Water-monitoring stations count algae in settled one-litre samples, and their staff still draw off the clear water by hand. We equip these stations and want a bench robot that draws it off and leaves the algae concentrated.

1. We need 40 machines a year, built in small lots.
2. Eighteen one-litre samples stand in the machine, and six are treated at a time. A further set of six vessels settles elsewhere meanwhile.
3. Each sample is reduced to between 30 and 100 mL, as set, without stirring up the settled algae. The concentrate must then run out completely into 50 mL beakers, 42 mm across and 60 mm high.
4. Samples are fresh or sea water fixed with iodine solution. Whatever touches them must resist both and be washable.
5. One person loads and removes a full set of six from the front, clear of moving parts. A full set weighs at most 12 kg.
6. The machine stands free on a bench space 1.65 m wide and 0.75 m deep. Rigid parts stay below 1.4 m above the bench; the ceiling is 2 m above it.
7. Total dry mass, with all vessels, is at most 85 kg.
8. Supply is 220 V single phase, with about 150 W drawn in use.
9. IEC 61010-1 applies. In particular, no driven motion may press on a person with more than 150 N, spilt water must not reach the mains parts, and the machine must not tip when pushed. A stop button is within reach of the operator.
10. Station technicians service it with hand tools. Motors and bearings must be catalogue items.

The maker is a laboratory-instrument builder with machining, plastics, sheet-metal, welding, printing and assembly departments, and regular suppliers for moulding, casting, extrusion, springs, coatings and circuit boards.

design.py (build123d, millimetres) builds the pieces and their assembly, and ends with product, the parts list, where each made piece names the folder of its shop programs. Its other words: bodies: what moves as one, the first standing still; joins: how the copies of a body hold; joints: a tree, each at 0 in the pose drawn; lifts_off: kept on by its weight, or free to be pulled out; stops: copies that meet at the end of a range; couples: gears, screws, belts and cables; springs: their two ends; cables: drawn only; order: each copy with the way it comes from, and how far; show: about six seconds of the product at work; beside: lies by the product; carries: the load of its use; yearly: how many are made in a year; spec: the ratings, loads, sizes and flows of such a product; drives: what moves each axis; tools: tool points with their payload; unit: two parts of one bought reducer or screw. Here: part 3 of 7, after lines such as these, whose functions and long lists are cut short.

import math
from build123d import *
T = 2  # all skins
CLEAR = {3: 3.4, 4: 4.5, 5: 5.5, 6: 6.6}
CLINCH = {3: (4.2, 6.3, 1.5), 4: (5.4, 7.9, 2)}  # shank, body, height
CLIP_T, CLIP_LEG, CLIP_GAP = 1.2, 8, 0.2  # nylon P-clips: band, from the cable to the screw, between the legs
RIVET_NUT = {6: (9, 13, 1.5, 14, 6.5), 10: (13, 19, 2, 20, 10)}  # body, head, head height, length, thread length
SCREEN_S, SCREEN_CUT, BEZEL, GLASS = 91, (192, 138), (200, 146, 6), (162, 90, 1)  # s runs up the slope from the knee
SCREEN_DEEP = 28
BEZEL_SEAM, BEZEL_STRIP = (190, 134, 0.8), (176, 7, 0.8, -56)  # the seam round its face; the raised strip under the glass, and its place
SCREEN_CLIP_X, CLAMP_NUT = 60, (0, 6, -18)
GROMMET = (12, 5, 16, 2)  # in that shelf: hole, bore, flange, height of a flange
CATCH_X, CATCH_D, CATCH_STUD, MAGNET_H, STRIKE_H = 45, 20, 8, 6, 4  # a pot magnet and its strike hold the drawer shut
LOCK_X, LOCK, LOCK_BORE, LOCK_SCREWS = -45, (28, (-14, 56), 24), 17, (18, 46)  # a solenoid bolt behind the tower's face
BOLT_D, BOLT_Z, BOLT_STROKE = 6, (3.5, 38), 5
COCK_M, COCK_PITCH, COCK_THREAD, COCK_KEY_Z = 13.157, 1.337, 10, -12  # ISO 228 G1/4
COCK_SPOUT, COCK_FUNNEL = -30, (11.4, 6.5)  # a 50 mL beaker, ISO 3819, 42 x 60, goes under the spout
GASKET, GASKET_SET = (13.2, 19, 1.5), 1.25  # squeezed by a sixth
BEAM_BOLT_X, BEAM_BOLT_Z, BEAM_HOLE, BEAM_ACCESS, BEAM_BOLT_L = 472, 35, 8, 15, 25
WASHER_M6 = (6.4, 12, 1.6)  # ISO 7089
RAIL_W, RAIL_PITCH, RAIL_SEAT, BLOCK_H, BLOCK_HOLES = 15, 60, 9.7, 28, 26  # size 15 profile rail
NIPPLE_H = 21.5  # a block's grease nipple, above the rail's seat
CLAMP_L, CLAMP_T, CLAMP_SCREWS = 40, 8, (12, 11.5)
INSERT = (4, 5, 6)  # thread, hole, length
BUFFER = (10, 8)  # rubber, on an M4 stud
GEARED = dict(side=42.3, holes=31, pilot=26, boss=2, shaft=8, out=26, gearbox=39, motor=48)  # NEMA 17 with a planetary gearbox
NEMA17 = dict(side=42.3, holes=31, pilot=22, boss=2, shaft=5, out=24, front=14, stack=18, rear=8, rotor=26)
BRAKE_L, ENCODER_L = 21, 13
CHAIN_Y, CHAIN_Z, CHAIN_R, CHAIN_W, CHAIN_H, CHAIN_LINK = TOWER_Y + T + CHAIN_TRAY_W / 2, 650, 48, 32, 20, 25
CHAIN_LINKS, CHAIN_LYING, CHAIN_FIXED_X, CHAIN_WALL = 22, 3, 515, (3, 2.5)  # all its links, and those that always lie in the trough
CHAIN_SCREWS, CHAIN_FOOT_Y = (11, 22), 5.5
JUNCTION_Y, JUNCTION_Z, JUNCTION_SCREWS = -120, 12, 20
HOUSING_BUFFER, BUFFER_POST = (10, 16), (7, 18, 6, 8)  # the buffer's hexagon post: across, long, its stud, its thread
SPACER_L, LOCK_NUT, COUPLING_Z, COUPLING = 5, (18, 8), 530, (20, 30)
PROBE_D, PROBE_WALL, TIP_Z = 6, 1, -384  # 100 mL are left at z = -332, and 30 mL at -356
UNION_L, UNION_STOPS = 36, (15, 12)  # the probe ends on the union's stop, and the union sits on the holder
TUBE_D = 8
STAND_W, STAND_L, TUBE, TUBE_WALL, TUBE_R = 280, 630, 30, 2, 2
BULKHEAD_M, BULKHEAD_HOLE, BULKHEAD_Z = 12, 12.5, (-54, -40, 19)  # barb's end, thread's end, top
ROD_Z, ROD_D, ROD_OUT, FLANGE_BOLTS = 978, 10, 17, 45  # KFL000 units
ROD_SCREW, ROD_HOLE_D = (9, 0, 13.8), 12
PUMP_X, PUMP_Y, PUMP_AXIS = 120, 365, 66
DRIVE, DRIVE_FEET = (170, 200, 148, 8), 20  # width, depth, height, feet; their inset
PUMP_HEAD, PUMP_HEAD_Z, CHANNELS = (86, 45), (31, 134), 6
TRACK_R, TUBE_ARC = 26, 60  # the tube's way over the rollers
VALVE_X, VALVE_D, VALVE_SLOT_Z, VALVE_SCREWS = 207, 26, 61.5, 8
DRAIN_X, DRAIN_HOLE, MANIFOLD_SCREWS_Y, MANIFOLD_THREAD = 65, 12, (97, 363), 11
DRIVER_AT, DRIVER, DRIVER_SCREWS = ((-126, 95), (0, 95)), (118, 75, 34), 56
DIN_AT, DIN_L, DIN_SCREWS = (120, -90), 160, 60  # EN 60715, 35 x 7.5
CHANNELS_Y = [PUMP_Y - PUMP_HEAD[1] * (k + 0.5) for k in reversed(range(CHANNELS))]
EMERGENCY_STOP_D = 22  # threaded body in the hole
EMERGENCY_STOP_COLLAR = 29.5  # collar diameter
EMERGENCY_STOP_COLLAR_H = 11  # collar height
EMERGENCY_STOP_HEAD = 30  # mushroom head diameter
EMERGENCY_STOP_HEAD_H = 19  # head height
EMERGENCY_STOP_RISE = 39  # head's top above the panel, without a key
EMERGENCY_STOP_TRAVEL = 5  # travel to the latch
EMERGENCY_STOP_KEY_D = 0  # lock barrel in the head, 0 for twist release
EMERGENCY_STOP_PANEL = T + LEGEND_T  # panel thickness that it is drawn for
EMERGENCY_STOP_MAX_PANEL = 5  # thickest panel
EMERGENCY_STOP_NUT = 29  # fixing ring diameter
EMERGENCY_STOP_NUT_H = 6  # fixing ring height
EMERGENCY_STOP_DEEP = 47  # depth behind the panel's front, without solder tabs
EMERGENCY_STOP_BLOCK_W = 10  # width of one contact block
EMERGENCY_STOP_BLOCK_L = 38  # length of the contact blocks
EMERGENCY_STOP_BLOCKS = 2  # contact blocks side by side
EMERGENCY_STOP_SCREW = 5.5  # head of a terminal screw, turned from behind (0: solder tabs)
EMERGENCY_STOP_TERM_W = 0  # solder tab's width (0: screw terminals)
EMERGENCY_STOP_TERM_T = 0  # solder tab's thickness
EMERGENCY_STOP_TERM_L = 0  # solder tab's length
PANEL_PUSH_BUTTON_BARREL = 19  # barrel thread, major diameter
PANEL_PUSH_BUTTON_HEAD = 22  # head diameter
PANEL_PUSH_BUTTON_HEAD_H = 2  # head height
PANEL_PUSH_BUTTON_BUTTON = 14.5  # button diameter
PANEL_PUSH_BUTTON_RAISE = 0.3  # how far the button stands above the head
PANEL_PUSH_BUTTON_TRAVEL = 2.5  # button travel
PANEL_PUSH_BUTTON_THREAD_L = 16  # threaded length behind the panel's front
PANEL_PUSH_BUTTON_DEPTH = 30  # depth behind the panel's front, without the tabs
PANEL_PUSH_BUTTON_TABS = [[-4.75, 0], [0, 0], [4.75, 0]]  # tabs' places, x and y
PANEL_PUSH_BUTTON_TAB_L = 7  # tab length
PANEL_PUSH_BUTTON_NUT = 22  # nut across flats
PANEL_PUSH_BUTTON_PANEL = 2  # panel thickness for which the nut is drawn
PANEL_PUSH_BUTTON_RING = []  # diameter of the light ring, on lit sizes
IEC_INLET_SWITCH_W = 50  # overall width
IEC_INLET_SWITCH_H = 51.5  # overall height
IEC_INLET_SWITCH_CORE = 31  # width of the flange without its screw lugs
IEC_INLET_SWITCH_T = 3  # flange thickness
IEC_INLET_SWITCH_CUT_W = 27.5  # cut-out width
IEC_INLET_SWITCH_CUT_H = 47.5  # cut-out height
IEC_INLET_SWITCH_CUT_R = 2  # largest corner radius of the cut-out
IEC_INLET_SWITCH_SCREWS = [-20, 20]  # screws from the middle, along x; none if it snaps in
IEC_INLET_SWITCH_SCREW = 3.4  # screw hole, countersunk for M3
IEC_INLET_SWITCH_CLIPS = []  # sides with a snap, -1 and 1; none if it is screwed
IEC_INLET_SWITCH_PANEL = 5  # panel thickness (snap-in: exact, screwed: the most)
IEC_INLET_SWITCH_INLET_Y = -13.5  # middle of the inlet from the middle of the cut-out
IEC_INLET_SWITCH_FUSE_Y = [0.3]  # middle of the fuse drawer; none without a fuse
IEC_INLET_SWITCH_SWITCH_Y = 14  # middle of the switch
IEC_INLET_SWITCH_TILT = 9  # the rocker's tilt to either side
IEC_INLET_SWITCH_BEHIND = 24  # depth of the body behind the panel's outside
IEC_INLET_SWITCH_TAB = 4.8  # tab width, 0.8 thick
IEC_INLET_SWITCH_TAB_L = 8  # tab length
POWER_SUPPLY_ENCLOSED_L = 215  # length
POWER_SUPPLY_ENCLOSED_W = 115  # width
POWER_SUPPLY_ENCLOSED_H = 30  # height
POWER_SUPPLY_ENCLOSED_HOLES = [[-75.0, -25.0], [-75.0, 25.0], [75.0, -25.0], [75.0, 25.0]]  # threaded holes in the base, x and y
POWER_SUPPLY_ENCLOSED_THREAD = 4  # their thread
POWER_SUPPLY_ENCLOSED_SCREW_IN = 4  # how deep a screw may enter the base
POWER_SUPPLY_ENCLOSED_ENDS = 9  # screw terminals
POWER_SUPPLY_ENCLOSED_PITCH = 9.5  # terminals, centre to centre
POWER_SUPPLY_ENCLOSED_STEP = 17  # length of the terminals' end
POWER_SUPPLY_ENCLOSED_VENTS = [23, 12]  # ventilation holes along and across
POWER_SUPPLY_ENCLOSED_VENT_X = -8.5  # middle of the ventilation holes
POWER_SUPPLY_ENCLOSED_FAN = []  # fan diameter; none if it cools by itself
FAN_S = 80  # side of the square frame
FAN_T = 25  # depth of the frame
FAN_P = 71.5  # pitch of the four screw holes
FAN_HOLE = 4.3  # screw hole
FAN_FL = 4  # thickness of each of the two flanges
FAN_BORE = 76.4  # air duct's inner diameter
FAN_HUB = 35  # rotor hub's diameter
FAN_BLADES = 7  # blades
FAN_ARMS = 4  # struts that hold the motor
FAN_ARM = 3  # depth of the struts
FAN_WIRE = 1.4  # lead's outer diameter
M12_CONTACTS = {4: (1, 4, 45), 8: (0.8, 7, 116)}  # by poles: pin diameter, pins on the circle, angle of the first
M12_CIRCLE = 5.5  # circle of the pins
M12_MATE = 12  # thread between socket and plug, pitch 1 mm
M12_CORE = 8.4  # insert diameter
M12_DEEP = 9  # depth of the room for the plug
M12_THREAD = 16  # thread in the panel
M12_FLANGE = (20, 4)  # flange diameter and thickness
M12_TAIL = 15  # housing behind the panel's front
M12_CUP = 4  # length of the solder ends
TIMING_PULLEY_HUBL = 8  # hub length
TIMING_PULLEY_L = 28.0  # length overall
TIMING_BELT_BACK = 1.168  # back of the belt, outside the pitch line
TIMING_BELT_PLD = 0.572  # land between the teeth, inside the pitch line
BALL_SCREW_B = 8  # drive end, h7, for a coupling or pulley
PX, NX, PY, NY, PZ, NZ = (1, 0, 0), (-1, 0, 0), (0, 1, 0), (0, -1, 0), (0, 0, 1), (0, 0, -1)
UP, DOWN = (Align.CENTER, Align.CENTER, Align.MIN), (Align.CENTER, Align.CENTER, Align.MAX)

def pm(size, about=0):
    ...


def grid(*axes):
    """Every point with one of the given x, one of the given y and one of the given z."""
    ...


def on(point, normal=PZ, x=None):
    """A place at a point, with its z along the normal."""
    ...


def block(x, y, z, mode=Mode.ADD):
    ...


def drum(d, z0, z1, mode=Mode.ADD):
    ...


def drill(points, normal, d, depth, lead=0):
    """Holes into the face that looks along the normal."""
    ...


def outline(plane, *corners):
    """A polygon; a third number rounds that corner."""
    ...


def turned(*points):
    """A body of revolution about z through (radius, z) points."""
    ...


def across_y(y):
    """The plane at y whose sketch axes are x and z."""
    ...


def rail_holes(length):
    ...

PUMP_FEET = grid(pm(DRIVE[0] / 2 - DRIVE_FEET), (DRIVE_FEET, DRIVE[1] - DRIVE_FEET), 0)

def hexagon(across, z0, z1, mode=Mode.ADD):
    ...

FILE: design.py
def make_screw(name):
    """ISO 4762, 7380, 10642 or 4026, by its name."""
    kind, size = name.split()[:2]
    m, length = (int(n) for n in size[1:].split("x"))
    r, tip = m / 2, 0.12 * min(m, 5)
    if kind == "ISO4762":
        head, high, key = {3: 5.5, 4: 7, 5: 8.5, 6: 10}[m] / 2, m, {3: 2.5, 4: 3, 5: 4, 6: 5}[m]
        top = [(r, 0), (head, 0), (head, 0.9 * m), (0.9 * head, m)]
    elif kind == "ISO7380":
        head, high, key = 0.95 * m, 0.55 * m, {3: 2, 4: 2.5}[m]
        top = [(r, 0), (head, 0), (head, 0.15 * high), (0.9 * head, 0.4 * high), (0.41 * head, high)]
    elif kind == "ISO10642":
        high, key, top = 0, 2, [(r, -0.62 * m), (1.12 * m, 0)]
    else:
        high, key, top = 0, m / 2, [(r, 0)]
    with BuildPart() as screw:
        add(turned((0, -length), (r - tip, -length), (r, tip - length), *top, (0, high)))
        hexagon(key, high - (0.55 if kind == "ISO4762" else 0.4) * m, high, Mode.SUBTRACT)
    return screw.part


def make_beam_bolt():
    with BuildPart() as bolt:  # its washer is rolled on, and cannot drop into the beam
        with Locations((0, 0, WASHER_M6[2])):
            add(make_screw(f"ISO4762 M6x{BEAM_BOLT_L}"))
        drum(WASHER_M6[1], 0, WASHER_M6[2])
    return bolt.part


def make_insert():
    m, hole, length = INSERT
    return turned((m / 2, -length), (hole / 2, -length), (hole / 2, 0), (m / 2, 0))


def make_nut(m, across, high):
    with BuildPart() as nut:
        hexagon(across, 0, high)
        drum(m, 0, high, Mode.SUBTRACT)
    return nut.part


def make_lock_nut():
    with BuildPart() as nut:  # ISO 10511 M4
        add(make_nut(4, 7, 3.2))
        add(turned((2, 3.2), (3.3, 3.2), (2.8, 5), (2, 5)))
    return nut.part


def make_ring(bore, outside, high):
    """Washers, spacers, standoffs and bearing rings."""
    return turned((bore / 2, 0), (outside / 2, 0), (outside / 2, high), (bore / 2, high))


def make_pin(d, length):
    return turned((0, 0), (d / 2 - 0.3, 0), (d / 2, 0.3), (d / 2, length - 0.3), (d / 2 - 0.3, length), (0, length))


def make_stud(m, length):
    return turned((0, 0), (m / 2, 0), (m / 2, length - 0.5), (m / 2 - 0.5, length), (0, length))


def make_clinch_nut(m):
    shank, body, high = CLINCH[m]
    return turned((m / 2, -0.9), (shank / 2, -0.9), (shank / 2, 0), (body / 2, 0), (body / 2, high), (m / 2, high))


def make_rivet_nut(m):
    body, head, high, length, thread = RIVET_NUT[m]
    return turned((m / 2 + 0.5, high), (head / 2, high), (head / 2, 0), (body / 2, 0), (body / 2, -length), (m / 2, -length), (m / 2, thread - length), (m / 2 + 0.5, thread - length))


def make_clip(groove, outside, thick):
    with BuildPart() as clip:
        add(make_ring(groove, outside, thick))
        block((0, outside), pm(0.35 * groove), (0, thick), Mode.SUBTRACT)
    return clip.part


def make_p_clip(d):
    """Its screw is at the origin, and the cable runs along y on the -x side."""
    x, z = -d / 2 - CLIP_LEG, d / 2 + CLIP_T
    with BuildPart() as clip:
        with BuildSketch(Plane.XZ):
            with Locations((x, z)):
                Circle(z)
            with Locations((x, 0)):
                Rectangle(5 - x, 2 * CLIP_T + CLIP_GAP, align=Align.MIN)
            with Locations((x, CLIP_T)):
                Rectangle(5 - x, CLIP_GAP, align=Align.MIN, mode=Mode.SUBTRACT)
            with Locations((x, z)):
                Circle(d / 2, mode=Mode.SUBTRACT)
        extrude(amount=5, both=True)
        fillet(clip.edges().filter_by(Axis.Z).group_by(Axis.X)[-1], 4)
        drum(4.4, 0, z + CLIP_T, Mode.SUBTRACT)
    return clip.part


# ======== bought units
def rail_section(length, play):
    w, waist, h = RAIL_W / 2 + play, 5.5 + play, 15
    with BuildPart() as bar:
        with BuildSketch(Plane.YZ):
            Polygon((0, -play), (w, -play), (w, 6.75), (waist, 8.7), (waist, 10.2), (w, 12), (w, h - 0.75 + play), (w - 0.75, h + play), (0, h + play), align=None)
            mirror(about=Plane.YZ)
        extrude(amount=length / 2, both=True)
    return bar.part


def make_profile_rail(length):
    with BuildPart() as rail:
        add(rail_section(length, 0))
        with Locations(*grid(rail_holes(length), 0, 15)):
            CounterBoreHole(2.25, 3.75, 15 - RAIL_SEAT)
    return rail.part


def make_rail_block():
    with BuildPart() as carriage:
        block(pm(19.7), pm(17), (4.3, BLOCK_H))
        block(pm(30.7), pm(16.5), (4.3, BLOCK_H - 1.2))  # end caps with their wipers
        with Locations(on((30.7, 0, NIPPLE_H), PX)):
            Cylinder(3, 5.3, align=UP)  # grease nipple
        add(rail_section(62, 0.15), mode=Mode.SUBTRACT)
        drill(grid(pm(BLOCK_HOLES / 2), pm(BLOCK_HOLES / 2), BLOCK_H), PZ, 4, 5)
    return carriage.part


def motor_slice(size, top, length, bore):
    """A length of a stepper's square body behind the flange at z = 0."""
    with BuildPart() as body:
        block(pm(size["side"] / 2), pm(size["side"] / 2), (top - length, top))
        chamfer(body.edges().filter_by(Axis.Z), 4)
        drum(bore, top - length, top, Mode.SUBTRACT)
    return body.part


def make_motor_caps(size):
    back = size["front"] + size["stack"]
    with BuildPart() as caps:
        add(motor_slice(size, 0, size["front"], 1))
        drum(size["pilot"], 0, size["boss"])
        add(motor_slice(size, -back, size["rear"], 1))
        drum(size["shaft"] + 0.1, -back - size["rear"], size["boss"], Mode.SUBTRACT)
        holes = grid(pm(size["holes"] / 2), pm(size["holes"] / 2), 0)
        drill(holes, PZ, 3, 4.5)
    return caps.part


def make_motor_stator(size):
    return motor_slice(size, -size["front"], size["stack"], size["rotor"] + 0.3)


def make_motor_rotor(size, tail=0):
    back = size["front"] + size["stack"]
    with BuildPart() as rotor:
        drum(size["shaft"], -back - size["rear"] - tail, size["out"])
        drum(size["rotor"], 0.1 - back, -size["front"] - 0.1)
        block(pm(size["shaft"]), (size["shaft"] / 2 - 0.5, size["shaft"]), (size["out"] - 18, size["out"]), Mode.SUBTRACT)
    return rotor.part


def make_x_motor_case():
    half, gearbox, back = GEARED["side"] / 2, GEARED["gearbox"], GEARED["gearbox"] + GEARED["motor"] + ENCODER_L
    with BuildPart() as case:  # gearbox, motor and encoder
        block(pm(half), pm(half), (-10, 0))
        block(pm(half), pm(half), (-back, 8 - gearbox))
        chamfer(case.edges().filter_by(Axis.Z), 4)
        drum(2 * half - 2, -gearbox, 0)
        drum(GEARED["pilot"], 0, GEARED["boss"])
        drum(GEARED["shaft"] + 0.1, -20.1, GEARED["boss"], Mode.SUBTRACT)
        drill(grid(pm(GEARED["holes"] / 2), pm(GEARED["holes"] / 2), 0), PZ, 3, 6)
    return case.part


def make_x_motor_output():
    d, out = GEARED["shaft"], GEARED["out"]
    with BuildPart() as shaft:
        drum(d, -20, out)
        block(pm(d), (d / 2 - 0.5, d), (3, out), Mode.SUBTRACT)
    return shaft.part


Z_MOTOR_L = NEMA17["front"] + NEMA17["stack"] + NEMA17["rear"]


def make_z_brake():
    with BuildPart() as brake:
        add(motor_slice(NEMA17, -Z_MOTOR_L, BRAKE_L, NEMA17["shaft"] + 0.1))
    return brake.part


def make_z_encoder():
    top, edge = -Z_MOTOR_L - BRAKE_L, NEMA17["side"] / 2
    with BuildPart() as encoder:
        add(motor_slice(NEMA17, top, ENCODER_L, NEMA17["shaft"] + 0.1))
        drum(20, top - ENCODER_L, top - ENCODER_L + 2)
        block((-edge - 15, -edge), (0, 15), (top - ENCODER_L, top))  # its plug
    return encoder.part


def make_z_motor_plug():
    with BuildPart() as plug:
        block((-NEMA17["side"] / 2 - 15, -NEMA17["side"] / 2), (-16, -1), (3 - Z_MOTOR_L, 1 - NEMA17["front"]))
        fillet(plug.edges().filter_by(Axis.Z).group_by(Axis.X)[0], 3)
    return plug.part


def make_idler_pulley():
    with BuildPart() as idler:  # the drive pulley's rim, bored for two 688 bearings
        add(make_timing_pulley_pulley())
        drum(40, -1, TIMING_PULLEY_HUBL, Mode.SUBTRACT)
        drum(13.5, 0, TIMING_PULLEY_L, Mode.SUBTRACT)
        drum(15.985, 0, TIMING_PULLEY_HUBL + 5, Mode.SUBTRACT)
        drum(15.985, TIMING_PULLEY_L - 5, TIMING_PULLEY_L, Mode.SUBTRACT)
    return idler.part


def make_belt_clamp():
    land = TIMING_BELT_BACK + TIMING_BELT_PLD
    with BuildPart() as clamp:  # its ribs reach between the belt's teeth
        block(pm(CLAMP_L / 2), pm(CLAMP_SCREWS[1] + 4.5), (land, CLAMP_T))
        with BuildSketch(across_y(0)):
            with Locations(*[(5 * k + 2.5, land) for k in range(-4, 4)]):
                SlotOverall(4.4, 3.8, rotation=90)
        extrude(amount=20, both=True, mode=Mode.SUBTRACT)
        drill(grid(pm(CLAMP_SCREWS[0]), pm(CLAMP_SCREWS[1]), CLAMP_T), PZ, CLEAR[4], CLAMP_T)
    return clamp.part


def make_buffer():
    return turned((0, -6), (2, -6), (2, 0), (BUFFER[0] / 2, 0), (BUFFER[0] / 2, BUFFER[1] - 1), (BUFFER[0] / 2 - 1, BUFFER[1]), (0, BUFFER[1]))


def make_buffer_post():
    across, long, stud, deep = BUFFER_POST
    with BuildPart() as post:
        hexagon(across, 0, long)
        drum(4, -stud, 0)
        drill([(0, 0, long)], PZ, 4, deep)
    return post.part


def make_grommet(bore):
    """It stands on the sheet's upper face. Its membrane closes round a lead of 3 to 5, and is drawn open"""
    (hole, _, flange), high = (d / 2 for d in GROMMET[:3]), GROMMET[3]
    return turned((bore / 2, -T - high), (hole - 0.5, -T - high), (hole + 0.6, -T), (hole, -T), (hole, 0), (flange, 0), (flange - 1, high), (bore / 2, high))


def make_catch(high):
    """The pot magnet or its strike, on an M4 stud."""
    return turned((0, -CATCH_STUD), (2, -CATCH_STUD), (2, 0), (CATCH_D / 2, 0), (CATCH_D / 2, high), (0, high))


def make_lock_body():
    w, high, deep = LOCK
    with BuildPart() as body:  # its back lies on z = 0, round the way for the lock pin; the coil is above
        block(pm(w / 2), high, (0, deep))
        chamfer(body.edges().filter_by(Axis.Y).group_by(Axis.Z)[-1], 3)
        drum(LOCK_BORE, 0, deep, Mode.SUBTRACT)
        drill([(0, 0, deep / 2)], NY, BOLT_D + 0.1, BOLT_Z[1] + BOLT_STROKE)
        drill(grid(0, LOCK_SCREWS, 0), NZ, 4, 7)
    return body.part


def make_lock_bolt():
    with BuildPart() as bolt:
        with Locations(on((0, BOLT_Z[0], LOCK[2] / 2), PY)):
            add(make_pin(BOLT_D, BOLT_Z[1] - BOLT_Z[0]))
    return bolt.part


def make_probe_union():
    with BuildPart() as union:  # a nut and a ferrule at each end grip the probe and the arch
        drum(10, 0, UNION_L)
        hexagon(12, 0, 12)
        hexagon(12, 15, 20)
        hexagon(13, 23, UNION_L)
        drum(PROBE_D - 2 * PROBE_WALL, 0, UNION_L, Mode.SUBTRACT)
        drum(PROBE_D, 0, UNION_STOPS[0], Mode.SUBTRACT)
        drum(TUBE_D, UNION_L - UNION_STOPS[1], UNION_L, Mode.SUBTRACT)
    return union.part


def barb(length):
    """For a tube of 5 bore; it points along z from 0."""
    return turned((0, 0), (2.8, 0), (2.8, length - 9), (3.4, length - 9), (2.8, length - 4.5), (3.4, length - 4.5), (2.6, length), (0, length))


def make_bulkhead_union():
    end, thread_end, top = BULKHEAD_Z
    with BuildPart() as union:  # a nut and a ferrule grip the arch; the pump's tube is on the barb below
        drum(BULKHEAD_M, thread_end, top)
        hexagon(17, 0, 4)
        hexagon(14, 6, top)
        with Locations(on((0, 0, thread_end), NZ)):
            add(barb(thread_end - end))
        drum(4, end, top, Mode.SUBTRACT)
        drum(TUBE_D, top - UNION_STOPS[1], top, Mode.SUBTRACT)
    return union.part


def make_switch(length):
    """Its sensing face lies on z = 0 and looks along +z."""
    return turned((0, 0), (3.5, 0), (4, -0.5), (4, -length), (2.5, -length), (2.5, -length - 2), (0, -length - 2))


def make_probe_clip():
    with BuildPart() as clip:  # it springs onto the level probe; the lead is crimped to its tab
        add(make_ring(PROBE_D, PROBE_D + 1.2, 5))
        block((0, PROBE_D), pm(1), (0, 5), Mode.SUBTRACT)
        block((-PROBE_D / 2 - 6, -PROBE_D / 2 - 0.3), pm(0.3), (1, 4))
    return clip.part


def make_coupling():
    d, length = COUPLING
    with BuildPart() as coupling:  # a clamp hub at each end of the bellows
        drum(d, 0, length)
        for z in (11, 13.5, 16, 18.5):
            with Locations((0, 0, z - 0.5)):
                add(make_ring(d - 4, d + 1, 1.2), mode=Mode.SUBTRACT)
        drum(BALL_SCREW_B, 0, length / 2, Mode.SUBTRACT)
        drum(NEMA17["shaft"], length / 2, length, Mode.SUBTRACT)
        for z in ((0, 9), (length - 9, length)):
            block((0, d), pm(0.4), z, Mode.SUBTRACT)
    return coupling.part


def make_chain_head():
    with BuildPart() as end:
        block((0, CHAIN_LINK), pm(CHAIN_W / 2), pm(CHAIN_H / 2))
        block((0, 4), pm(CHAIN_W / 2), (0, CHAIN_SCREWS[1] + 6))
        block((0, CHAIN_LINK), pm(CHAIN_W / 2 - CHAIN_WALL[0]), pm(CHAIN_H / 2 - CHAIN_WALL[1]), Mode.SUBTRACT)
        drill(grid(4, pm(CHAIN_SCREWS[0]), CHAIN_SCREWS[1]), PX, CLEAR[4], 4)
    return end.part


def make_chain_foot():
    with BuildPart() as end:
        block((-CHAIN_LINK, 0), pm(CHAIN_W / 2), pm(CHAIN_H / 2))
        block((-CHAIN_LINK - 14, 0), pm(CHAIN_W / 2), (-CHAIN_H / 2, 2.5 - CHAIN_H / 2))
        block((-CHAIN_LINK, 0), pm(CHAIN_W / 2 - CHAIN_WALL[0]), pm(CHAIN_H / 2 - CHAIN_WALL[1]), Mode.SUBTRACT)
        drill(grid(-CHAIN_LINK - 8, pm(CHAIN_FOOT_Y), -CHAIN_H / 2), NZ, CLEAR[4], 2.5)
    return end.part

def make_chain_bend():
    side, bar = CHAIN_WALL
    inside, outside = pm(CHAIN_H / 2, CHAIN_R)
    links = round(math.pi * CHAIN_R / CHAIN_LINK)
    with BuildPart() as bend:  # the links in the bend, about y, and those that lie before it: two cheeks, and two cross bars to a link
        with BuildSketch(Plane.XZ):
            Circle(outside)
            Circle(inside, mode=Mode.SUBTRACT)
            Rectangle(2 * outside, 3 * outside, align=(Align.MAX, Align.CENTER), mode=Mode.SUBTRACT)
        extrude(amount=CHAIN_W / 2, both=True)
        with BuildSketch(Plane.XZ):
            Circle(outside - bar)
            Circle(inside + bar, mode=Mode.SUBTRACT)
            with PolarLocations(CHAIN_R, links - 1, 180 / links - 90, 180 - 180 / links):
                Rectangle(CHAIN_H + 4, CHAIN_LINK / 2)
        extrude(amount=CHAIN_W / 2 - side, both=True, mode=Mode.SUBTRACT)
        block((-CHAIN_LYING * CHAIN_LINK, 0), pm(CHAIN_W / 2), (-outside, -inside))
        block((-CHAIN_LYING * CHAIN_LINK, 0), pm(CHAIN_W / 2 - side), (bar - outside, -inside - bar), Mode.SUBTRACT)
        with Locations((-CHAIN_LYING * CHAIN_LINK / 2, 0, -CHAIN_R)), GridLocations(CHAIN_LINK, 0, CHAIN_LYING, 1):
            Box(CHAIN_LINK / 2, CHAIN_W - 2 * side, CHAIN_H, mode=Mode.SUBTRACT)
    return bend.part


def make_junction():
    with BuildPart() as box:
        block(pm(JUNCTION_SCREWS + 5), pm(9), (0, 4))
        block(pm(JUNCTION_SCREWS - 5), pm(9), (0, 14))
        drill(grid(pm(JUNCTION_SCREWS), 0, 4), PZ, CLEAR[4], 4)
    return box.part


def make_screen():
    w, h = SCREEN_CUT[0] - 1, SCREEN_CUT[1] - 1
    with BuildPart() as case:
        with BuildSketch():
            RectangleRounded(*BEZEL[:2], 5)
        extrude(amount=BEZEL[2])
        chamfer(case.edges().group_by(Axis.Z)[-1], 2)
        block(pm(GLASS[0] / 2), pm(GLASS[1] / 2), (BEZEL[2] - 2 * GLASS[2], BEZEL[2]), Mode.SUBTRACT)
        with BuildSketch(Plane.XY.offset(BEZEL[2])):
            RectangleRounded(*BEZEL_SEAM[:2], 3)
            offset(amount=-BEZEL_SEAM[2], mode=Mode.SUBTRACT)
        extrude(amount=-BEZEL_SEAM[2], mode=Mode.SUBTRACT)
        block(pm(BEZEL_STRIP[0] / 2), pm(BEZEL_STRIP[1] / 2, BEZEL_STRIP[3]), (BEZEL[2], BEZEL[2] + BEZEL_STRIP[2]))
        with BuildSketch():
            RectangleRounded(w, h, 2)
        extrude(amount=-SCREEN_DEEP)
        block(pm(16), (-40, -28), (-SCREEN_DEEP - 6, -SCREEN_DEEP))  # supply and RS-485 socket
        for x in pm(SCREEN_CLIP_X):  # the clamps hook into these
            for y in pm(h / 2):
                block(pm(5, x), pm(4, y), (-16, -12), Mode.SUBTRACT)
    return case.part


def make_screen_glass():
    with BuildPart() as glass:
        Box(*GLASS, align=UP)
    return glass.part


def make_screen_clamp():
    with BuildPart() as clamp:  # its hook is in the case, and its screw bears on the skin
        block(pm(5), (-4, 0), (-16, -12))
        block(pm(5), (0, 10), (-18, -10))
        drill([CLAMP_NUT], NZ, 4, 8)
    return clamp.part


def make_driver():
    w, h, deep = DRIVER
    with BuildPart() as driver:
        block(pm(w / 2), pm(h / 2), (0, 4))
        block(pm(w / 2 - 9), (10 - h / 2, h / 2), (4, deep))
        for x in (-27, 23):  # plug-in terminals: signals and encoder, supply and motor
            block(pm(20, x), (-h / 2, 10 - h / 2), (10, 24))
        for k in range(9):
            block(pm(1.5, 10 * k - 40), (0, h / 2), (deep - 5, deep), Mode.SUBTRACT)
        with BuildSketch():  # open slots for its screws
            with GridLocations(2 * DRIVER_SCREWS + 10, 1, 2, 1):
                SlotCenterToCenter(10, CLEAR[4])
        extrude(amount=4, mode=Mode.SUBTRACT)
    return driver.part


def make_din_rail():
    with BuildPart() as rail:
        block(pm(DIN_L / 2), pm(13.5), (0, 7.5))
        block(pm(DIN_L / 2), pm(17.5), (6.5, 7.5))
        block(pm(DIN_L / 2), pm(12.5), (1, 7.5), Mode.SUBTRACT)
        drill(grid(pm(DIN_SCREWS), 0, 1), PZ, CLEAR[4], 1)
    return rail.part


def make_din_module(size):
    w, h, deep = size
    with BuildPart() as module:  # its foot hooks behind the rail's lips
        block(pm(w / 2), pm(h / 2), (4, deep - 22))
        block(pm(w / 2), pm(h / 2 - 16), (4, deep))
        block(pm(w / 2), pm(17.5), (6.5, 7.5), Mode.SUBTRACT)
        block(pm(w / 2), pm(16.5), (4, 7.5), Mode.SUBTRACT)
        count = int(w // 7.5)
        drill(grid([7.5 * (k - (count - 1) / 2) for k in range(count)], pm(h / 2 - 7), deep - 22), PZ, 4, 3)  # terminal screws
    return module.part


def make_stopcock():
    top, (mouth, deep) = COCK_THREAD + GASKET_SET, COCK_FUNNEL
    with BuildPart() as body:  # its inlet carries the cone's slope on down to the bore
        add(turned((2, top - deep), (2, COCK_SPOUT), (3, COCK_SPOUT), (4, -22), (8, -20), (8, -3), (10, -3), (10, 0), (COCK_M / 2, 0), (COCK_M / 2, top), (mouth / 2, top)))
        with Locations(on((0, 0, COCK_KEY_Z), NY)):
            Cylinder(7, 22)
            Cylinder(5, 22, mode=Mode.SUBTRACT)
    return body.part


def make_stopcock_key():
    with BuildPart() as key:
        with Locations(on((0, 0, COCK_KEY_Z), NY)):
            add(turned((0, -13), (6, -13), (6, -11), (4.98, -11), (4.98, 11), (6, 11), (6, 15), (0, 15)))
        block(pm(14), (-22, -15), pm(2.5, COCK_KEY_Z))
        drill([(5, 0, COCK_KEY_Z)], PX, 4, 10)
    return key.part


def make_leg_insert():
    inside = TUBE / 2 - TUBE_WALL
    with BuildPart() as insert:
        with BuildSketch():
            RectangleRounded(TUBE, TUBE, TUBE_R)
        extrude(amount=-4)
        block(pm(inside), pm(inside), (0, 24))
        drum(10, -4, 24, Mode.SUBTRACT)
    return insert.part


def make_tube_plug():
    inside = TUBE / 2 - TUBE_WALL
    with BuildPart() as plug:
        with BuildSketch():
            RectangleRounded(TUBE, TUBE, TUBE_R)
        extrude(amount=4)
        block(pm(inside), pm(inside), (-13, 0))
        block(pm(inside - 2), pm(inside - 2), (-13, 0), Mode.SUBTRACT)
    return plug.part


def make_bush(size, length):
    hole, bore, flange = (d / 2 for d in size)
    return turned((bore, -length), (hole - 0.4, -length), (hole, 1 - length), (hole, 0), (flange, 0), (flange, 1.2), (bore, 1.2))


def make_flange_housing():
    with BuildPart() as housing:
        with BuildSketch():
            Polygon((-24.5, 7.2), (-8.4, 15.9), (8.4, 15.9), (24.5, 7.2), (24.5, -7.2), (8.4, -15.9), (-8.4, -15.9), (-24.5, -7.2), align=None)
            Circle(18)
            with GridLocations(FLANGE_BOLTS, 1, 2, 1):
                Circle(7.5)
                Circle(3.5, mode=Mode.SUBTRACT)
        extrude(amount=5.5)
        drum(32, 0, 11.5)
        drum(15.1, 0, 11.5, Mode.SUBTRACT)
    return housing.part


def make_flange_ring():
    """The inner ring, with the collar whose set screw grips the rod."""
    with BuildPart() as ring:
        add(turned((ROD_D / 2, 1), (7.5, 1), (7.5, 11.6), (9, 11.6), (9, 16), (ROD_D / 2, 16)))
        drill([ROD_SCREW], PX, 3, ROD_SCREW[0])
    return ring.part


def make_pump_drive():
    w, deep, high, feet = DRIVE
    with BuildPart() as case:
        extrude(outline(Plane.YZ.offset(-w / 2), (0, feet), (deep, feet), (deep, feet + high, 10), (40, feet + high), (0, feet + high - 24)), w, dir=PX)
        block(pm(w / 2 + 1), (0, deep + 1), (feet, feet + 30))  # its chassis
        with Locations(*PUMP_FEET):
            Cylinder(10, feet, align=UP)
        drill(PUMP_FEET, NZ, 4, feet)
        drill([(0, -1, PUMP_AXIS)], NY, 10.2, 41)
        for k in range(8):
            block((-w / 2, 1 - w / 2), pm(2, 90 + 11 * k), (70, 125), Mode.SUBTRACT)  # vents
    return case.part


def make_pump_keypad():
    w, _, high, feet = DRIVE
    with BuildPart() as pad:
        extrude(outline(Plane.YZ.offset(4 - w / 2), (0, feet + high - 24), (40, feet + high), (36, feet + high + 3), (-3, feet + high - 20)), w - 8, dir=PX)
    return pad.part


def pump_head():
    (w, deep), (low, high) = PUMP_HEAD, PUMP_HEAD_Z
    with BuildPart() as head:
        extrude(outline(across_y(-deep / 2), (-w / 2, low, 16), (w / 2, low, 16), (w / 2, high, 30), (-w / 2, high, 30)), deep, dir=PY)
        chamfer(head.edges().group_by(Axis.Y)[0] + head.edges().group_by(Axis.Y)[-1], 2)
        drill([(0, deep / 2, PUMP_AXIS)], PY, 10.2, deep)
        drill([(0, deep / 2 - 6, PUMP_AXIS)], PY, 2 * TRACK_R, deep - 12)
        with BuildSketch(Plane.XZ):  # the tube's track under the pressure shoe
            with Locations((0, PUMP_AXIS + TRACK_R - TUBE_ARC)):
                Circle(TUBE_ARC + 5)
                Circle(TUBE_ARC - 5, mode=Mode.SUBTRACT)
        extrude(amount=5, both=True, mode=Mode.SUBTRACT)
    return head.part


def make_pump_heads():
    with BuildPart() as stack:  # drawn together by the tie screws
        with Locations(*grid(0, [y - PUMP_Y for y in CHANNELS_Y], 0)):
            add(pump_head())
    return stack.part


def make_pump_levers():
    with BuildPart() as levers:  # each shuts a shoe on its tube
        with BuildSketch(Plane.XY.offset(PUMP_HEAD_Z[1])):
            with Locations(*[(-11, y - PUMP_Y) for y in CHANNELS_Y]):
                RectangleRounded(38, 8, 3)
        extrude(amount=3)
    return levers.part


def make_pump_rotor():
    deep = PUMP_HEAD[1]
    with BuildPart() as rotor:  # along z, from inside the drive to the front support; three rollers to a head
        drum(10, -38, CHANNELS * deep + 10)
        for k in range(CHANNELS):
            for z in (deep * k + 6.5, deep * (k + 1) - 9.5):
                drum(2 * TRACK_R - 4, z, z + 3)
            with Locations(Location((0, 0, deep * (k + 0.5)), (0, 0, 60 * k))):
                with PolarLocations(14, 3):
                    Cylinder(7.8, deep - 16)
    return rotor.part


def make_pump_support():
    with BuildPart() as plate:
        extrude(outline(Plane.XZ, (-32, 12, 6), (32, 12, 6), (42, 48, 12), (22, 84, 14), (-22, 84, 14), (-42, 48, 12)), 12, dir=NY)
        drill([(0, 0, PUMP_AXIS)], PY, 10.2, 12)
        with Locations(*[on(p, NY) for p in grid(pm(28), -12, 46)]):  # heads of the tie screws
            Cylinder(5, 5, align=UP)
    return plate.part


def make_pump_foot():
    return turned((0, 0), (7, 0), (9, 12), (0, 12))


def make_valve():
    with BuildPart() as valve:
        drum(VALVE_D, 0, 44)
        drum(18, 44, VALVE_SLOT_Z + 9)
        block(pm(10), (-10, 5), pm(5, VALVE_SLOT_Z), Mode.SUBTRACT)  # the tube lies in this side slot
        drum(8.1, 20, VALVE_SLOT_Z, Mode.SUBTRACT)
        drill(grid(pm(VALVE_SCREWS), 0, 0), NZ, 3, 7)
    return valve.part


def make_valve_plunger():
    return turned((0, 20), (4, 20), (4, VALVE_SLOT_Z - 7), (2, VALVE_SLOT_Z - 4.5), (0, VALVE_SLOT_Z - 4.5))


def make_manifold():
    y0, y1 = MANIFOLD_SCREWS_Y[0] - 7, MANIFOLD_SCREWS_Y[1] + 7
    with BuildPart() as manifold:  # its top lies on z = 0, under the table
        block(pm(10), (y0, y1), (-26, 0))
        with Locations(*grid(0, CHANNELS_Y, 0)):
            add(barb(20))
        with Locations(on((0, y1, -17), PY)):
            Cylinder(5, 20, align=UP)
        drill([(0, y1 + 20, -17)], PY, 8, y1 + 15 - y0)
        drill(grid(0, CHANNELS_Y, 20), PZ, 4, 37)
        drill(grid(0, MANIFOLD_SCREWS_Y, 0), PZ, 4, MANIFOLD_THREAD)
    return manifold.part


def make_emergency_stop_body():
    with BuildPart() as body:
        Cylinder(EMERGENCY_STOP_COLLAR / 2, EMERGENCY_STOP_COLLAR_H, align=(Align.CENTER, Align.CENTER, Align.MIN))
        fillet(body.edges().group_by(Axis.Z)[-1], 1.2)
        Cylinder(EMERGENCY_STOP_D / 2, EMERGENCY_STOP_MAX_PANEL + EMERGENCY_STOP_NUT_H + 2, rotation=(180, 0, 0), align=(Align.CENTER, Align.CENTER, Align.MIN))
        with Locations((0, 0, EMERGENCY_STOP_COLLAR_H)):
            Cylinder(0.41 * EMERGENCY_STOP_D + 0.15, 2 * EMERGENCY_STOP_TRAVEL + 2, mode=Mode.SUBTRACT)  # the head's stem slides here
    return body.part


def make_emergency_stop_head():
    with BuildPart() as head:
        with Locations((0, 0, EMERGENCY_STOP_RISE - EMERGENCY_STOP_HEAD_H / 2)):
            Cylinder(EMERGENCY_STOP_HEAD / 2, EMERGENCY_STOP_HEAD_H)
        fillet(head.edges().group_by(Axis.Z)[-1], 0.5 * EMERGENCY_STOP_HEAD_H)
        fillet(head.edges().group_by(Axis.Z)[0], 1.5)
        with Locations((0, 0, EMERGENCY_STOP_COLLAR_H - 0.8)):
            Cylinder(0.41 * EMERGENCY_STOP_D, EMERGENCY_STOP_RISE - EMERGENCY_STOP_COLLAR_H - 2, align=(Align.CENTER, Align.CENTER, Align.MIN))
        if EMERGENCY_STOP_KEY_D:
            with Locations((0, 0, EMERGENCY_STOP_RISE - 1)):
                Cylinder(EMERGENCY_STOP_KEY_D / 2, 5, align=(Align.CENTER, Align.CENTER, Align.MIN))
            with Locations((0, 0, EMERGENCY_STOP_RISE + 4)):
                Box(2, 0.55 * EMERGENCY_STOP_KEY_D, 6, mode=Mode.SUBTRACT)  # keyway
        else:
            with BuildSketch(Plane.XY.offset(EMERGENCY_STOP_RISE)):  # arrows that show the way to turn
                for a in (0, 120, 240):
                    SlotArc(CenterArc((0, 0), 0.19 * EMERGENCY_STOP_HEAD, a, 60), 0.035 * EMERGENCY_STOP_HEAD)
                    with Locations(Location((0.19 * EMERGENCY_STOP_HEAD * math.cos(math.radians(a)), 0.19 * EMERGENCY_STOP_HEAD * math.sin(math.radians(a)), 0), (0, 0, a + 30))):
                        RegularPolygon(0.07 * EMERGENCY_STOP_HEAD, 3)
            extrude(amount=-0.7, mode=Mode.SUBTRACT)
    return head.part


def make_emergency_stop_nut():
    with BuildPart() as nut:
        with Locations((0, 0, -EMERGENCY_STOP_PANEL - EMERGENCY_STOP_NUT_H / 2)):
            Cylinder(EMERGENCY_STOP_NUT / 2, EMERGENCY_STOP_NUT_H)
            with PolarLocations(EMERGENCY_STOP_NUT / 2, 12):
                Cylinder(0.05 * EMERGENCY_STOP_NUT, EMERGENCY_STOP_NUT_H, mode=Mode.SUBTRACT)
            Cylinder(EMERGENCY_STOP_D / 2, EMERGENCY_STOP_NUT_H, mode=Mode.SUBTRACT)
    return nut.part


def make_emergency_stop_contacts():
    top = -EMERGENCY_STOP_MAX_PANEL - EMERGENCY_STOP_NUT_H - 2
    with BuildPart() as contacts:
        with Locations((0, 0, top - 3)):
            Box(EMERGENCY_STOP_COLLAR, EMERGENCY_STOP_COLLAR, 6)  # coupling on the body's end
        fillet(contacts.edges().filter_by(Axis.Z), 2)
        with Locations((0, 0, (top - 6 - EMERGENCY_STOP_DEEP) / 2)):
            with GridLocations(EMERGENCY_STOP_BLOCK_W, 0, EMERGENCY_STOP_BLOCKS, 1):
                Box(EMERGENCY_STOP_BLOCK_W - 0.3, EMERGENCY_STOP_BLOCK_L, EMERGENCY_STOP_DEEP + top - 6)
        if EMERGENCY_STOP_SCREW:
            with GridLocations(EMERGENCY_STOP_BLOCK_W, EMERGENCY_STOP_BLOCK_L, EMERGENCY_STOP_BLOCKS, 2):
                with Locations((0, 0, 8 - EMERGENCY_STOP_DEEP)):
                    Box(4.5, 12, 4.5, mode=Mode.SUBTRACT)  # the wire goes in at the block's end
            with GridLocations(EMERGENCY_STOP_BLOCK_W, EMERGENCY_STOP_BLOCK_L - 10, EMERGENCY_STOP_BLOCKS, 2):
                with Locations((0, 0, -EMERGENCY_STOP_DEEP)):
                    Cylinder(EMERGENCY_STOP_SCREW / 2 + 0.5, 6, mode=Mode.SUBTRACT)
                with Locations((0, 0, 2.2 - EMERGENCY_STOP_DEEP)):
                    Cylinder(EMERGENCY_STOP_SCREW / 2, 2.4)  # terminal screw, sunk
                with Locations((0, 0, 1 - EMERGENCY_STOP_DEEP)):
                    Box(EMERGENCY_STOP_SCREW, 1, 1.6, mode=Mode.SUBTRACT)
        else:
            with Locations((0, 0, -EMERGENCY_STOP_DEEP - EMERGENCY_STOP_TERM_L / 2)):
                with GridLocations(EMERGENCY_STOP_BLOCK_W, EMERGENCY_STOP_BLOCK_L - 1.6 * EMERGENCY_STOP_TERM_W, EMERGENCY_STOP_BLOCKS, 2):
                    Box(EMERGENCY_STOP_TERM_W, EMERGENCY_STOP_TERM_T, EMERGENCY_STOP_TERM_L)
    return contacts.part


def make_panel_push_button_body():
    with BuildPart() as body:
        with Locations((0, 0, PANEL_PUSH_BUTTON_HEAD_H / 2)):
            Cylinder(PANEL_PUSH_BUTTON_HEAD / 2, PANEL_PUSH_BUTTON_HEAD_H)
        chamfer(body.edges().sort_by(Axis.Z)[-1], 0.8)
        with Locations((0, 0, -PANEL_PUSH_BUTTON_THREAD_L / 2)):
            Cylinder(PANEL_PUSH_BUTTON_BARREL / 2, PANEL_PUSH_BUTTON_THREAD_L)
        with Locations((0, 0, -PANEL_PUSH_BUTTON_DEPTH / 2)):
            Cylinder(PANEL_PUSH_BUTTON_BARREL / 2 - 1, PANEL_PUSH_BUTTON_DEPTH)  # plastic switch block
        with Locations(*[(x, y, -PANEL_PUSH_BUTTON_DEPTH - PANEL_PUSH_BUTTON_TAB_L / 2) for x, y in PANEL_PUSH_BUTTON_TABS]):
            Box(0.5, 2.2 if PANEL_PUSH_BUTTON_BARREL < 14 else 2.8, PANEL_PUSH_BUTTON_TAB_L)
        with Locations(*[Location((x, y, -PANEL_PUSH_BUTTON_DEPTH - PANEL_PUSH_BUTTON_TAB_L + 2), (0, 90, 0)) for x, y in PANEL_PUSH_BUTTON_TABS]):
            Cylinder(0.6, 1, mode=Mode.SUBTRACT)
        for ring in PANEL_PUSH_BUTTON_RING:  # light ring round the button
            with Locations((0, 0, PANEL_PUSH_BUTTON_HEAD_H)):
                Cylinder(ring / 2, 0.5, mode=Mode.SUBTRACT)
        with Locations((0, 0, PANEL_PUSH_BUTTON_HEAD_H - 2.6 - PANEL_PUSH_BUTTON_TRAVEL)):
            Cylinder(PANEL_PUSH_BUTTON_BUTTON / 2 + 0.1, 9, align=(Align.CENTER, Align.CENTER, Align.MIN), mode=Mode.SUBTRACT)
    return body.part


def make_panel_push_button_button():
    with BuildPart() as button:
        with Locations((0, 0, PANEL_PUSH_BUTTON_HEAD_H - 2.5)):
            Cylinder(PANEL_PUSH_BUTTON_BUTTON / 2, 2.5 + PANEL_PUSH_BUTTON_RAISE, align=(Align.CENTER, Align.CENTER, Align.MIN))
        fillet(button.edges().sort_by(Axis.Z)[-1], 0.25)
    return button.part


def make_panel_push_button_nut():
    with BuildPart() as nut:
        with BuildSketch(Plane.XY.offset(-PANEL_PUSH_BUTTON_PANEL)):
            RegularPolygon(PANEL_PUSH_BUTTON_NUT / 2, 6, major_radius=False)
            Circle(PANEL_PUSH_BUTTON_BARREL / 2 + 0.04, mode=Mode.SUBTRACT)
        extrude(amount=-3)
    return nut.part


def make_iec_inlet_switch_inlet():
    floor = IEC_INLET_SWITCH_T - 16.5  # the pins stand on it
    with BuildPart() as inlet:
        with BuildSketch():
            RectangleRounded(IEC_INLET_SWITCH_CORE, IEC_INLET_SWITCH_H, 2)
            for x in IEC_INLET_SWITCH_SCREWS:
                with Locations((x, 0)):
                    Circle(IEC_INLET_SWITCH_W / 2 - abs(x))
            make_hull()
        extrude(amount=IEC_INLET_SWITCH_T)
        with BuildSketch():
            RectangleRounded(IEC_INLET_SWITCH_CUT_W - 0.4, IEC_INLET_SWITCH_CUT_H - 0.4, IEC_INLET_SWITCH_CUT_R + 0.3)
        extrude(amount=-IEC_INLET_SWITCH_BEHIND)
        with BuildSketch(Plane.XY.offset(IEC_INLET_SWITCH_T)):
            with Locations((0, IEC_INLET_SWITCH_INLET_Y)):
                Polygon((-12.3, -8.3), (12.3, -8.3), (12.3, 3.3), (7.3, 8.3), (-7.3, 8.3), (-12.3, 3.3), align=None)
        extrude(amount=-16.5, mode=Mode.SUBTRACT)
        with Locations((-7, IEC_INLET_SWITCH_INLET_Y - 2, floor - 0.5), (7, IEC_INLET_SWITCH_INLET_Y - 2, floor - 0.5), (0, IEC_INLET_SWITCH_INLET_Y + 2, floor - 0.5)):
            Box(2, 4, 15.5, align=(Align.CENTER, Align.CENTER, Align.MIN))
        with Locations((-7, IEC_INLET_SWITCH_INLET_Y - 2, -IEC_INLET_SWITCH_BEHIND), (7, IEC_INLET_SWITCH_INLET_Y - 2, -IEC_INLET_SWITCH_BEHIND), (0, IEC_INLET_SWITCH_INLET_Y + 2, -IEC_INLET_SWITCH_BEHIND), *[(x, IEC_INLET_SWITCH_SWITCH_Y + y, -IEC_INLET_SWITCH_BEHIND) for x in (-4, 4) for y in (-3.5, 3.5)]):
            Box(0.8, IEC_INLET_SWITCH_TAB, 2 * IEC_INLET_SWITCH_TAB_L)
        with Locations((0, IEC_INLET_SWITCH_SWITCH_Y, IEC_INLET_SWITCH_T)):
            Box(19.2, 13, 18, mode=Mode.SUBTRACT)  # the rocker's well
        for x in IEC_INLET_SWITCH_SCREWS:
            with Locations((x, 0, IEC_INLET_SWITCH_T)):
                CounterSinkHole(IEC_INLET_SWITCH_SCREW / 2, 3.2)
        for side in IEC_INLET_SWITCH_CLIPS:  # snaps that spring out behind the panel
            with BuildSketch(Plane.XZ):
                Polygon((side * (IEC_INLET_SWITCH_CUT_W / 2 - 0.5), -IEC_INLET_SWITCH_PANEL - 0.1), (side * (IEC_INLET_SWITCH_CUT_W / 2 + 1), -IEC_INLET_SWITCH_PANEL - 0.1), (side * (IEC_INLET_SWITCH_CUT_W / 2 - 0.5), -IEC_INLET_SWITCH_PANEL - 7), align=None)
            extrude(amount=4, both=True)
        for y in IEC_INLET_SWITCH_FUSE_Y:
            with BuildSketch(Plane.XY.offset(IEC_INLET_SWITCH_T)):
                with Locations((0, y)):
                    Rectangle(24, 8)
                    Rectangle(23, 7, mode=Mode.SUBTRACT)
                with Locations((0, y - 3)):
                    Rectangle(7, 2)  # notch to pull the drawer out
            extrude(amount=-1.5, mode=Mode.SUBTRACT)
    return inlet.part


def make_iec_inlet_switch_rocker():
    with BuildPart() as rocker:
        with BuildSketch(Plane.XZ):
            Polygon((-8.8, 3.2), (0, 1.8), (8.8, 3.2), (8.2, -3), (-8.2, -3), align=None)
        extrude(amount=6.3, both=True)
    return rocker.part.moved(Location((0, IEC_INLET_SWITCH_SWITCH_Y, IEC_INLET_SWITCH_T - 1), (0, -IEC_INLET_SWITCH_TILT, 0)))


def make_power_supply_enclosed_supply():
    edge = POWER_SUPPLY_ENCLOSED_L / 2 - POWER_SUPPLY_ENCLOSED_STEP  # the cover ends here, the terminals begin
    side = -POWER_SUPPLY_ENCLOSED_W / 2 + 3 + POWER_SUPPLY_ENCLOSED_ENDS * POWER_SUPPLY_ENCLOSED_PITCH / 2  # middle of the terminals
    low = Align.CENTER, Align.CENTER, Align.MIN
    with BuildPart() as supply:
        with Locations((-POWER_SUPPLY_ENCLOSED_STEP / 2, 0, 0)):
            Box(POWER_SUPPLY_ENCLOSED_L - POWER_SUPPLY_ENCLOSED_STEP, POWER_SUPPLY_ENCLOSED_W, POWER_SUPPLY_ENCLOSED_H, align=low)
        Box(POWER_SUPPLY_ENCLOSED_L, POWER_SUPPLY_ENCLOSED_W, 1.5, align=low)
        with Locations((edge + POWER_SUPPLY_ENCLOSED_STEP / 2 - 1, side, 0)):
            Box(POWER_SUPPLY_ENCLOSED_STEP - 2, POWER_SUPPLY_ENCLOSED_ENDS * POWER_SUPPLY_ENCLOSED_PITCH + 1.5, POWER_SUPPLY_ENCLOSED_H - 13, align=low)
        with Locations(*[(edge + POWER_SUPPLY_ENCLOSED_STEP / 2 - 1, side + (k - POWER_SUPPLY_ENCLOSED_ENDS / 2) * POWER_SUPPLY_ENCLOSED_PITCH, 0) for k in range(POWER_SUPPLY_ENCLOSED_ENDS + 1)]):
            Box(POWER_SUPPLY_ENCLOSED_STEP - 2, 1.5, POWER_SUPPLY_ENCLOSED_H - 5, align=low)
        with Locations(*[(edge + POWER_SUPPLY_ENCLOSED_STEP / 2, side + (k + 0.5 - POWER_SUPPLY_ENCLOSED_ENDS / 2) * POWER_SUPPLY_ENCLOSED_PITCH, POWER_SUPPLY_ENCLOSED_H - 13) for k in range(POWER_SUPPLY_ENCLOSED_ENDS)]):
            Cylinder(POWER_SUPPLY_ENCLOSED_PITCH * 0.35, 2.5, align=low)  # terminal screws
        with Locations(*[(edge + POWER_SUPPLY_ENCLOSED_STEP / 2, side + (k + 0.5 - POWER_SUPPLY_ENCLOSED_ENDS / 2) * POWER_SUPPLY_ENCLOSED_PITCH, POWER_SUPPLY_ENCLOSED_H - 10.5) for k in range(POWER_SUPPLY_ENCLOSED_ENDS)]):
            Box(POWER_SUPPLY_ENCLOSED_PITCH * 0.6, 1, 1.6, mode=Mode.SUBTRACT)
        with Locations(Location((edge, POWER_SUPPLY_ENCLOSED_W / 2 - 5, POWER_SUPPLY_ENCLOSED_H / 2), (0, 90, 0))):
            Cylinder(2.5, 4, align=low)  # trims the output voltage
        with Locations((POWER_SUPPLY_ENCLOSED_VENT_X, 0, POWER_SUPPLY_ENCLOSED_H)):
            with GridLocations(8, 8, *POWER_SUPPLY_ENCLOSED_VENTS):
                Cylinder(2.5, 2, mode=Mode.SUBTRACT)
        for fan in POWER_SUPPLY_ENCLOSED_FAN:
            with BuildSketch(Plane.XY.offset(POWER_SUPPLY_ENCLOSED_H)):
                with Locations((-POWER_SUPPLY_ENCLOSED_L / 2 + fan / 2 + 8, 0)):
                    for r in (1, 0.78, 0.56):
                        Circle(r * fan / 2)
                        Circle(r * fan / 2 - 4, mode=Mode.SUBTRACT)
                    Rectangle(fan, 3, mode=Mode.SUBTRACT)
                    Rectangle(3, fan, mode=Mode.SUBTRACT)
            extrude(amount=-1, mode=Mode.SUBTRACT)
        with Locations(*[(x, y, 0) for x, y in POWER_SUPPLY_ENCLOSED_HOLES]):
            Cylinder(POWER_SUPPLY_ENCLOSED_THREAD / 2, POWER_SUPPLY_ENCLOSED_SCREW_IN, align=low, mode=Mode.SUBTRACT)
    return supply.part


def make_power_supply_enclosed_terminal_cover():
    edge = POWER_SUPPLY_ENCLOSED_L / 2 - POWER_SUPPLY_ENCLOSED_STEP
    with BuildPart() as cover:
        with Locations((edge + 0.3, -POWER_SUPPLY_ENCLOSED_W / 2 + 3 + POWER_SUPPLY_ENCLOSED_ENDS * POWER_SUPPLY_ENCLOSED_PITCH / 2, POWER_SUPPLY_ENCLOSED_H - 0.5)):
            Box(POWER_SUPPLY_ENCLOSED_STEP - 0.3, POWER_SUPPLY_ENCLOSED_ENDS * POWER_SUPPLY_ENCLOSED_PITCH + 1.5, 1.2, align=(Align.MIN, Align.CENTER, Align.MAX))
        with Locations((POWER_SUPPLY_ENCLOSED_L / 2, -POWER_SUPPLY_ENCLOSED_W / 2 + 3 + POWER_SUPPLY_ENCLOSED_ENDS * POWER_SUPPLY_ENCLOSED_PITCH / 2, POWER_SUPPLY_ENCLOSED_H - 0.5)):
            Box(1.2, POWER_SUPPLY_ENCLOSED_ENDS * POWER_SUPPLY_ENCLOSED_PITCH + 1.5, 7, align=(Align.MAX, Align.CENTER, Align.MAX))
    return cover.part


def make_fan_frame():
    with BuildPart() as frame:
        with BuildSketch(Plane.XY, Plane.XY.offset(FAN_T - FAN_FL)):
            RectangleRounded(FAN_S, FAN_S, (FAN_S - FAN_P) * 0.42)
        extrude(amount=FAN_FL)
        with Locations((0, 0, FAN_T / 2)):
            Cylinder(FAN_S / 2 - 0.2, FAN_T)
            Cylinder(FAN_BORE / 2, FAN_T, mode=Mode.SUBTRACT)
        with Locations((0, 0, FAN_ARM / 2)):
            Cylinder(FAN_HUB / 2, FAN_ARM)  # motor's base, with the circuit board inside
        reach = (FAN_BORE + 1 - FAN_HUB) / 2 + 1
        for k in range(FAN_ARMS):
            with Locations(Location((0, 0, 0), (0, 0, 360 / FAN_ARMS * k - 90)) * Location((FAN_HUB / 2 - 1 + reach / 2, 0, FAN_ARM / 2))):
                Box(reach, 2 * FAN_WIRE + 1.4, FAN_ARM)
        with Locations(*[(x, y, FAN_T / 2) for x in (-FAN_P / 2, FAN_P / 2) for y in (-FAN_P / 2, FAN_P / 2)]):
            Cylinder(FAN_HOLE / 2, FAN_T, mode=Mode.SUBTRACT)
        with Locations((0, -FAN_HUB / 2 + 1 - FAN_S / 2, FAN_WIRE / 2)):
            Box(2 * FAN_WIRE + 0.1, FAN_S, FAN_WIRE + 0.1, mode=Mode.SUBTRACT)  # the leads' channel, out through the flange
    return frame.part


def make_fan_rotor():
    low, high = FAN_ARM + 0.4, FAN_T - 0.5
    tall, tip = high - low - 0.8, FAN_BORE / 2 - 0.012 * FAN_S - 0.1
    with BuildPart() as blade:
        for r, lean in ((FAN_HUB / 2 - 0.6, 48), (tip + 2, 28)):
            c, s = math.cos(math.radians(lean)), math.sin(math.radians(lean))
            half = tall / s / 2 * 0.94
            with BuildSketch(Plane((r, 0, (low + high) / 2), (0, c, s), (1, 0, 0))):
                with BuildLine():
                    ThreePointArc((-half, 0), (0, half * 0.14 + 0.5 + FAN_S / 150), (half, 0))
                    ThreePointArc((half, 0), (0, half * 0.14), (-half, 0))
                make_face()
        loft()
        with Locations((0, 0, (low + high) / 2)):
            Cylinder(tip, high - low, mode=Mode.INTERSECT)
    with BuildPart() as rotor:
        with Locations((0, 0, (low + high) / 2)):
            Cylinder(FAN_HUB / 2, high - low)
        fillet(rotor.edges().group_by(Axis.Z)[-1], FAN_HUB * 0.04)
        for k in range(FAN_BLADES):
            add(blade.part.rotate(Axis.Z, 360 / FAN_BLADES * k))
    return rotor.part


def m12_pins(poles, extra, z0, z1, mode=Mode.ADD):
    """A round bar at each contact's place, so much thicker than the pin."""
    d, ring, first = M12_CONTACTS[poles]
    with BuildSketch(Plane.XY.offset(z0)) as pins:
        with PolarLocations(M12_CIRCLE / 2, ring, first):
            Circle((d + extra) / 2)
        if poles > ring:
            Circle((d + extra) / 2)
    extrude(pins.sketch, z1 - z0, dir=PZ, mode=mode)


def make_m12_shell():
    with BuildPart() as shell:  # the panel's front is at z = 0
        drum(M12_THREAD, -M12_TAIL, 0)
        drum(M12_FLANGE[0], 0, M12_FLANGE[1])
        chamfer(shell.faces().sort_by(Axis.Z)[-1].edges(), 0.4)
        drum(M12_MATE, -M12_TAIL, M12_FLANGE[1], Mode.SUBTRACT)
    return shell.part


def make_m12_insert(poles):
    face = M12_FLANGE[1]
    with BuildPart() as insert:
        drum(M12_MATE - 0.06, -M12_TAIL, face - M12_DEEP)
        drum(M12_CORE, -M12_TAIL, face - 0.5)
        block(pm(0.45), pm(0.35, M12_CORE / 2), (face - M12_DEEP, face), Mode.SUBTRACT)  # keyway
        m12_pins(poles, 0.46, -M12_TAIL, face, Mode.SUBTRACT)
    return insert.part


def make_m12_contacts(poles):
    face = M12_FLANGE[1] - 0.8
    with BuildPart() as contacts:  # female, so that nothing live is bare
        m12_pins(poles, 0.4, -M12_TAIL - M12_CUP, face)
        m12_pins(poles, 0.04, face - M12_DEEP, face, Mode.SUBTRACT)
    return contacts.part
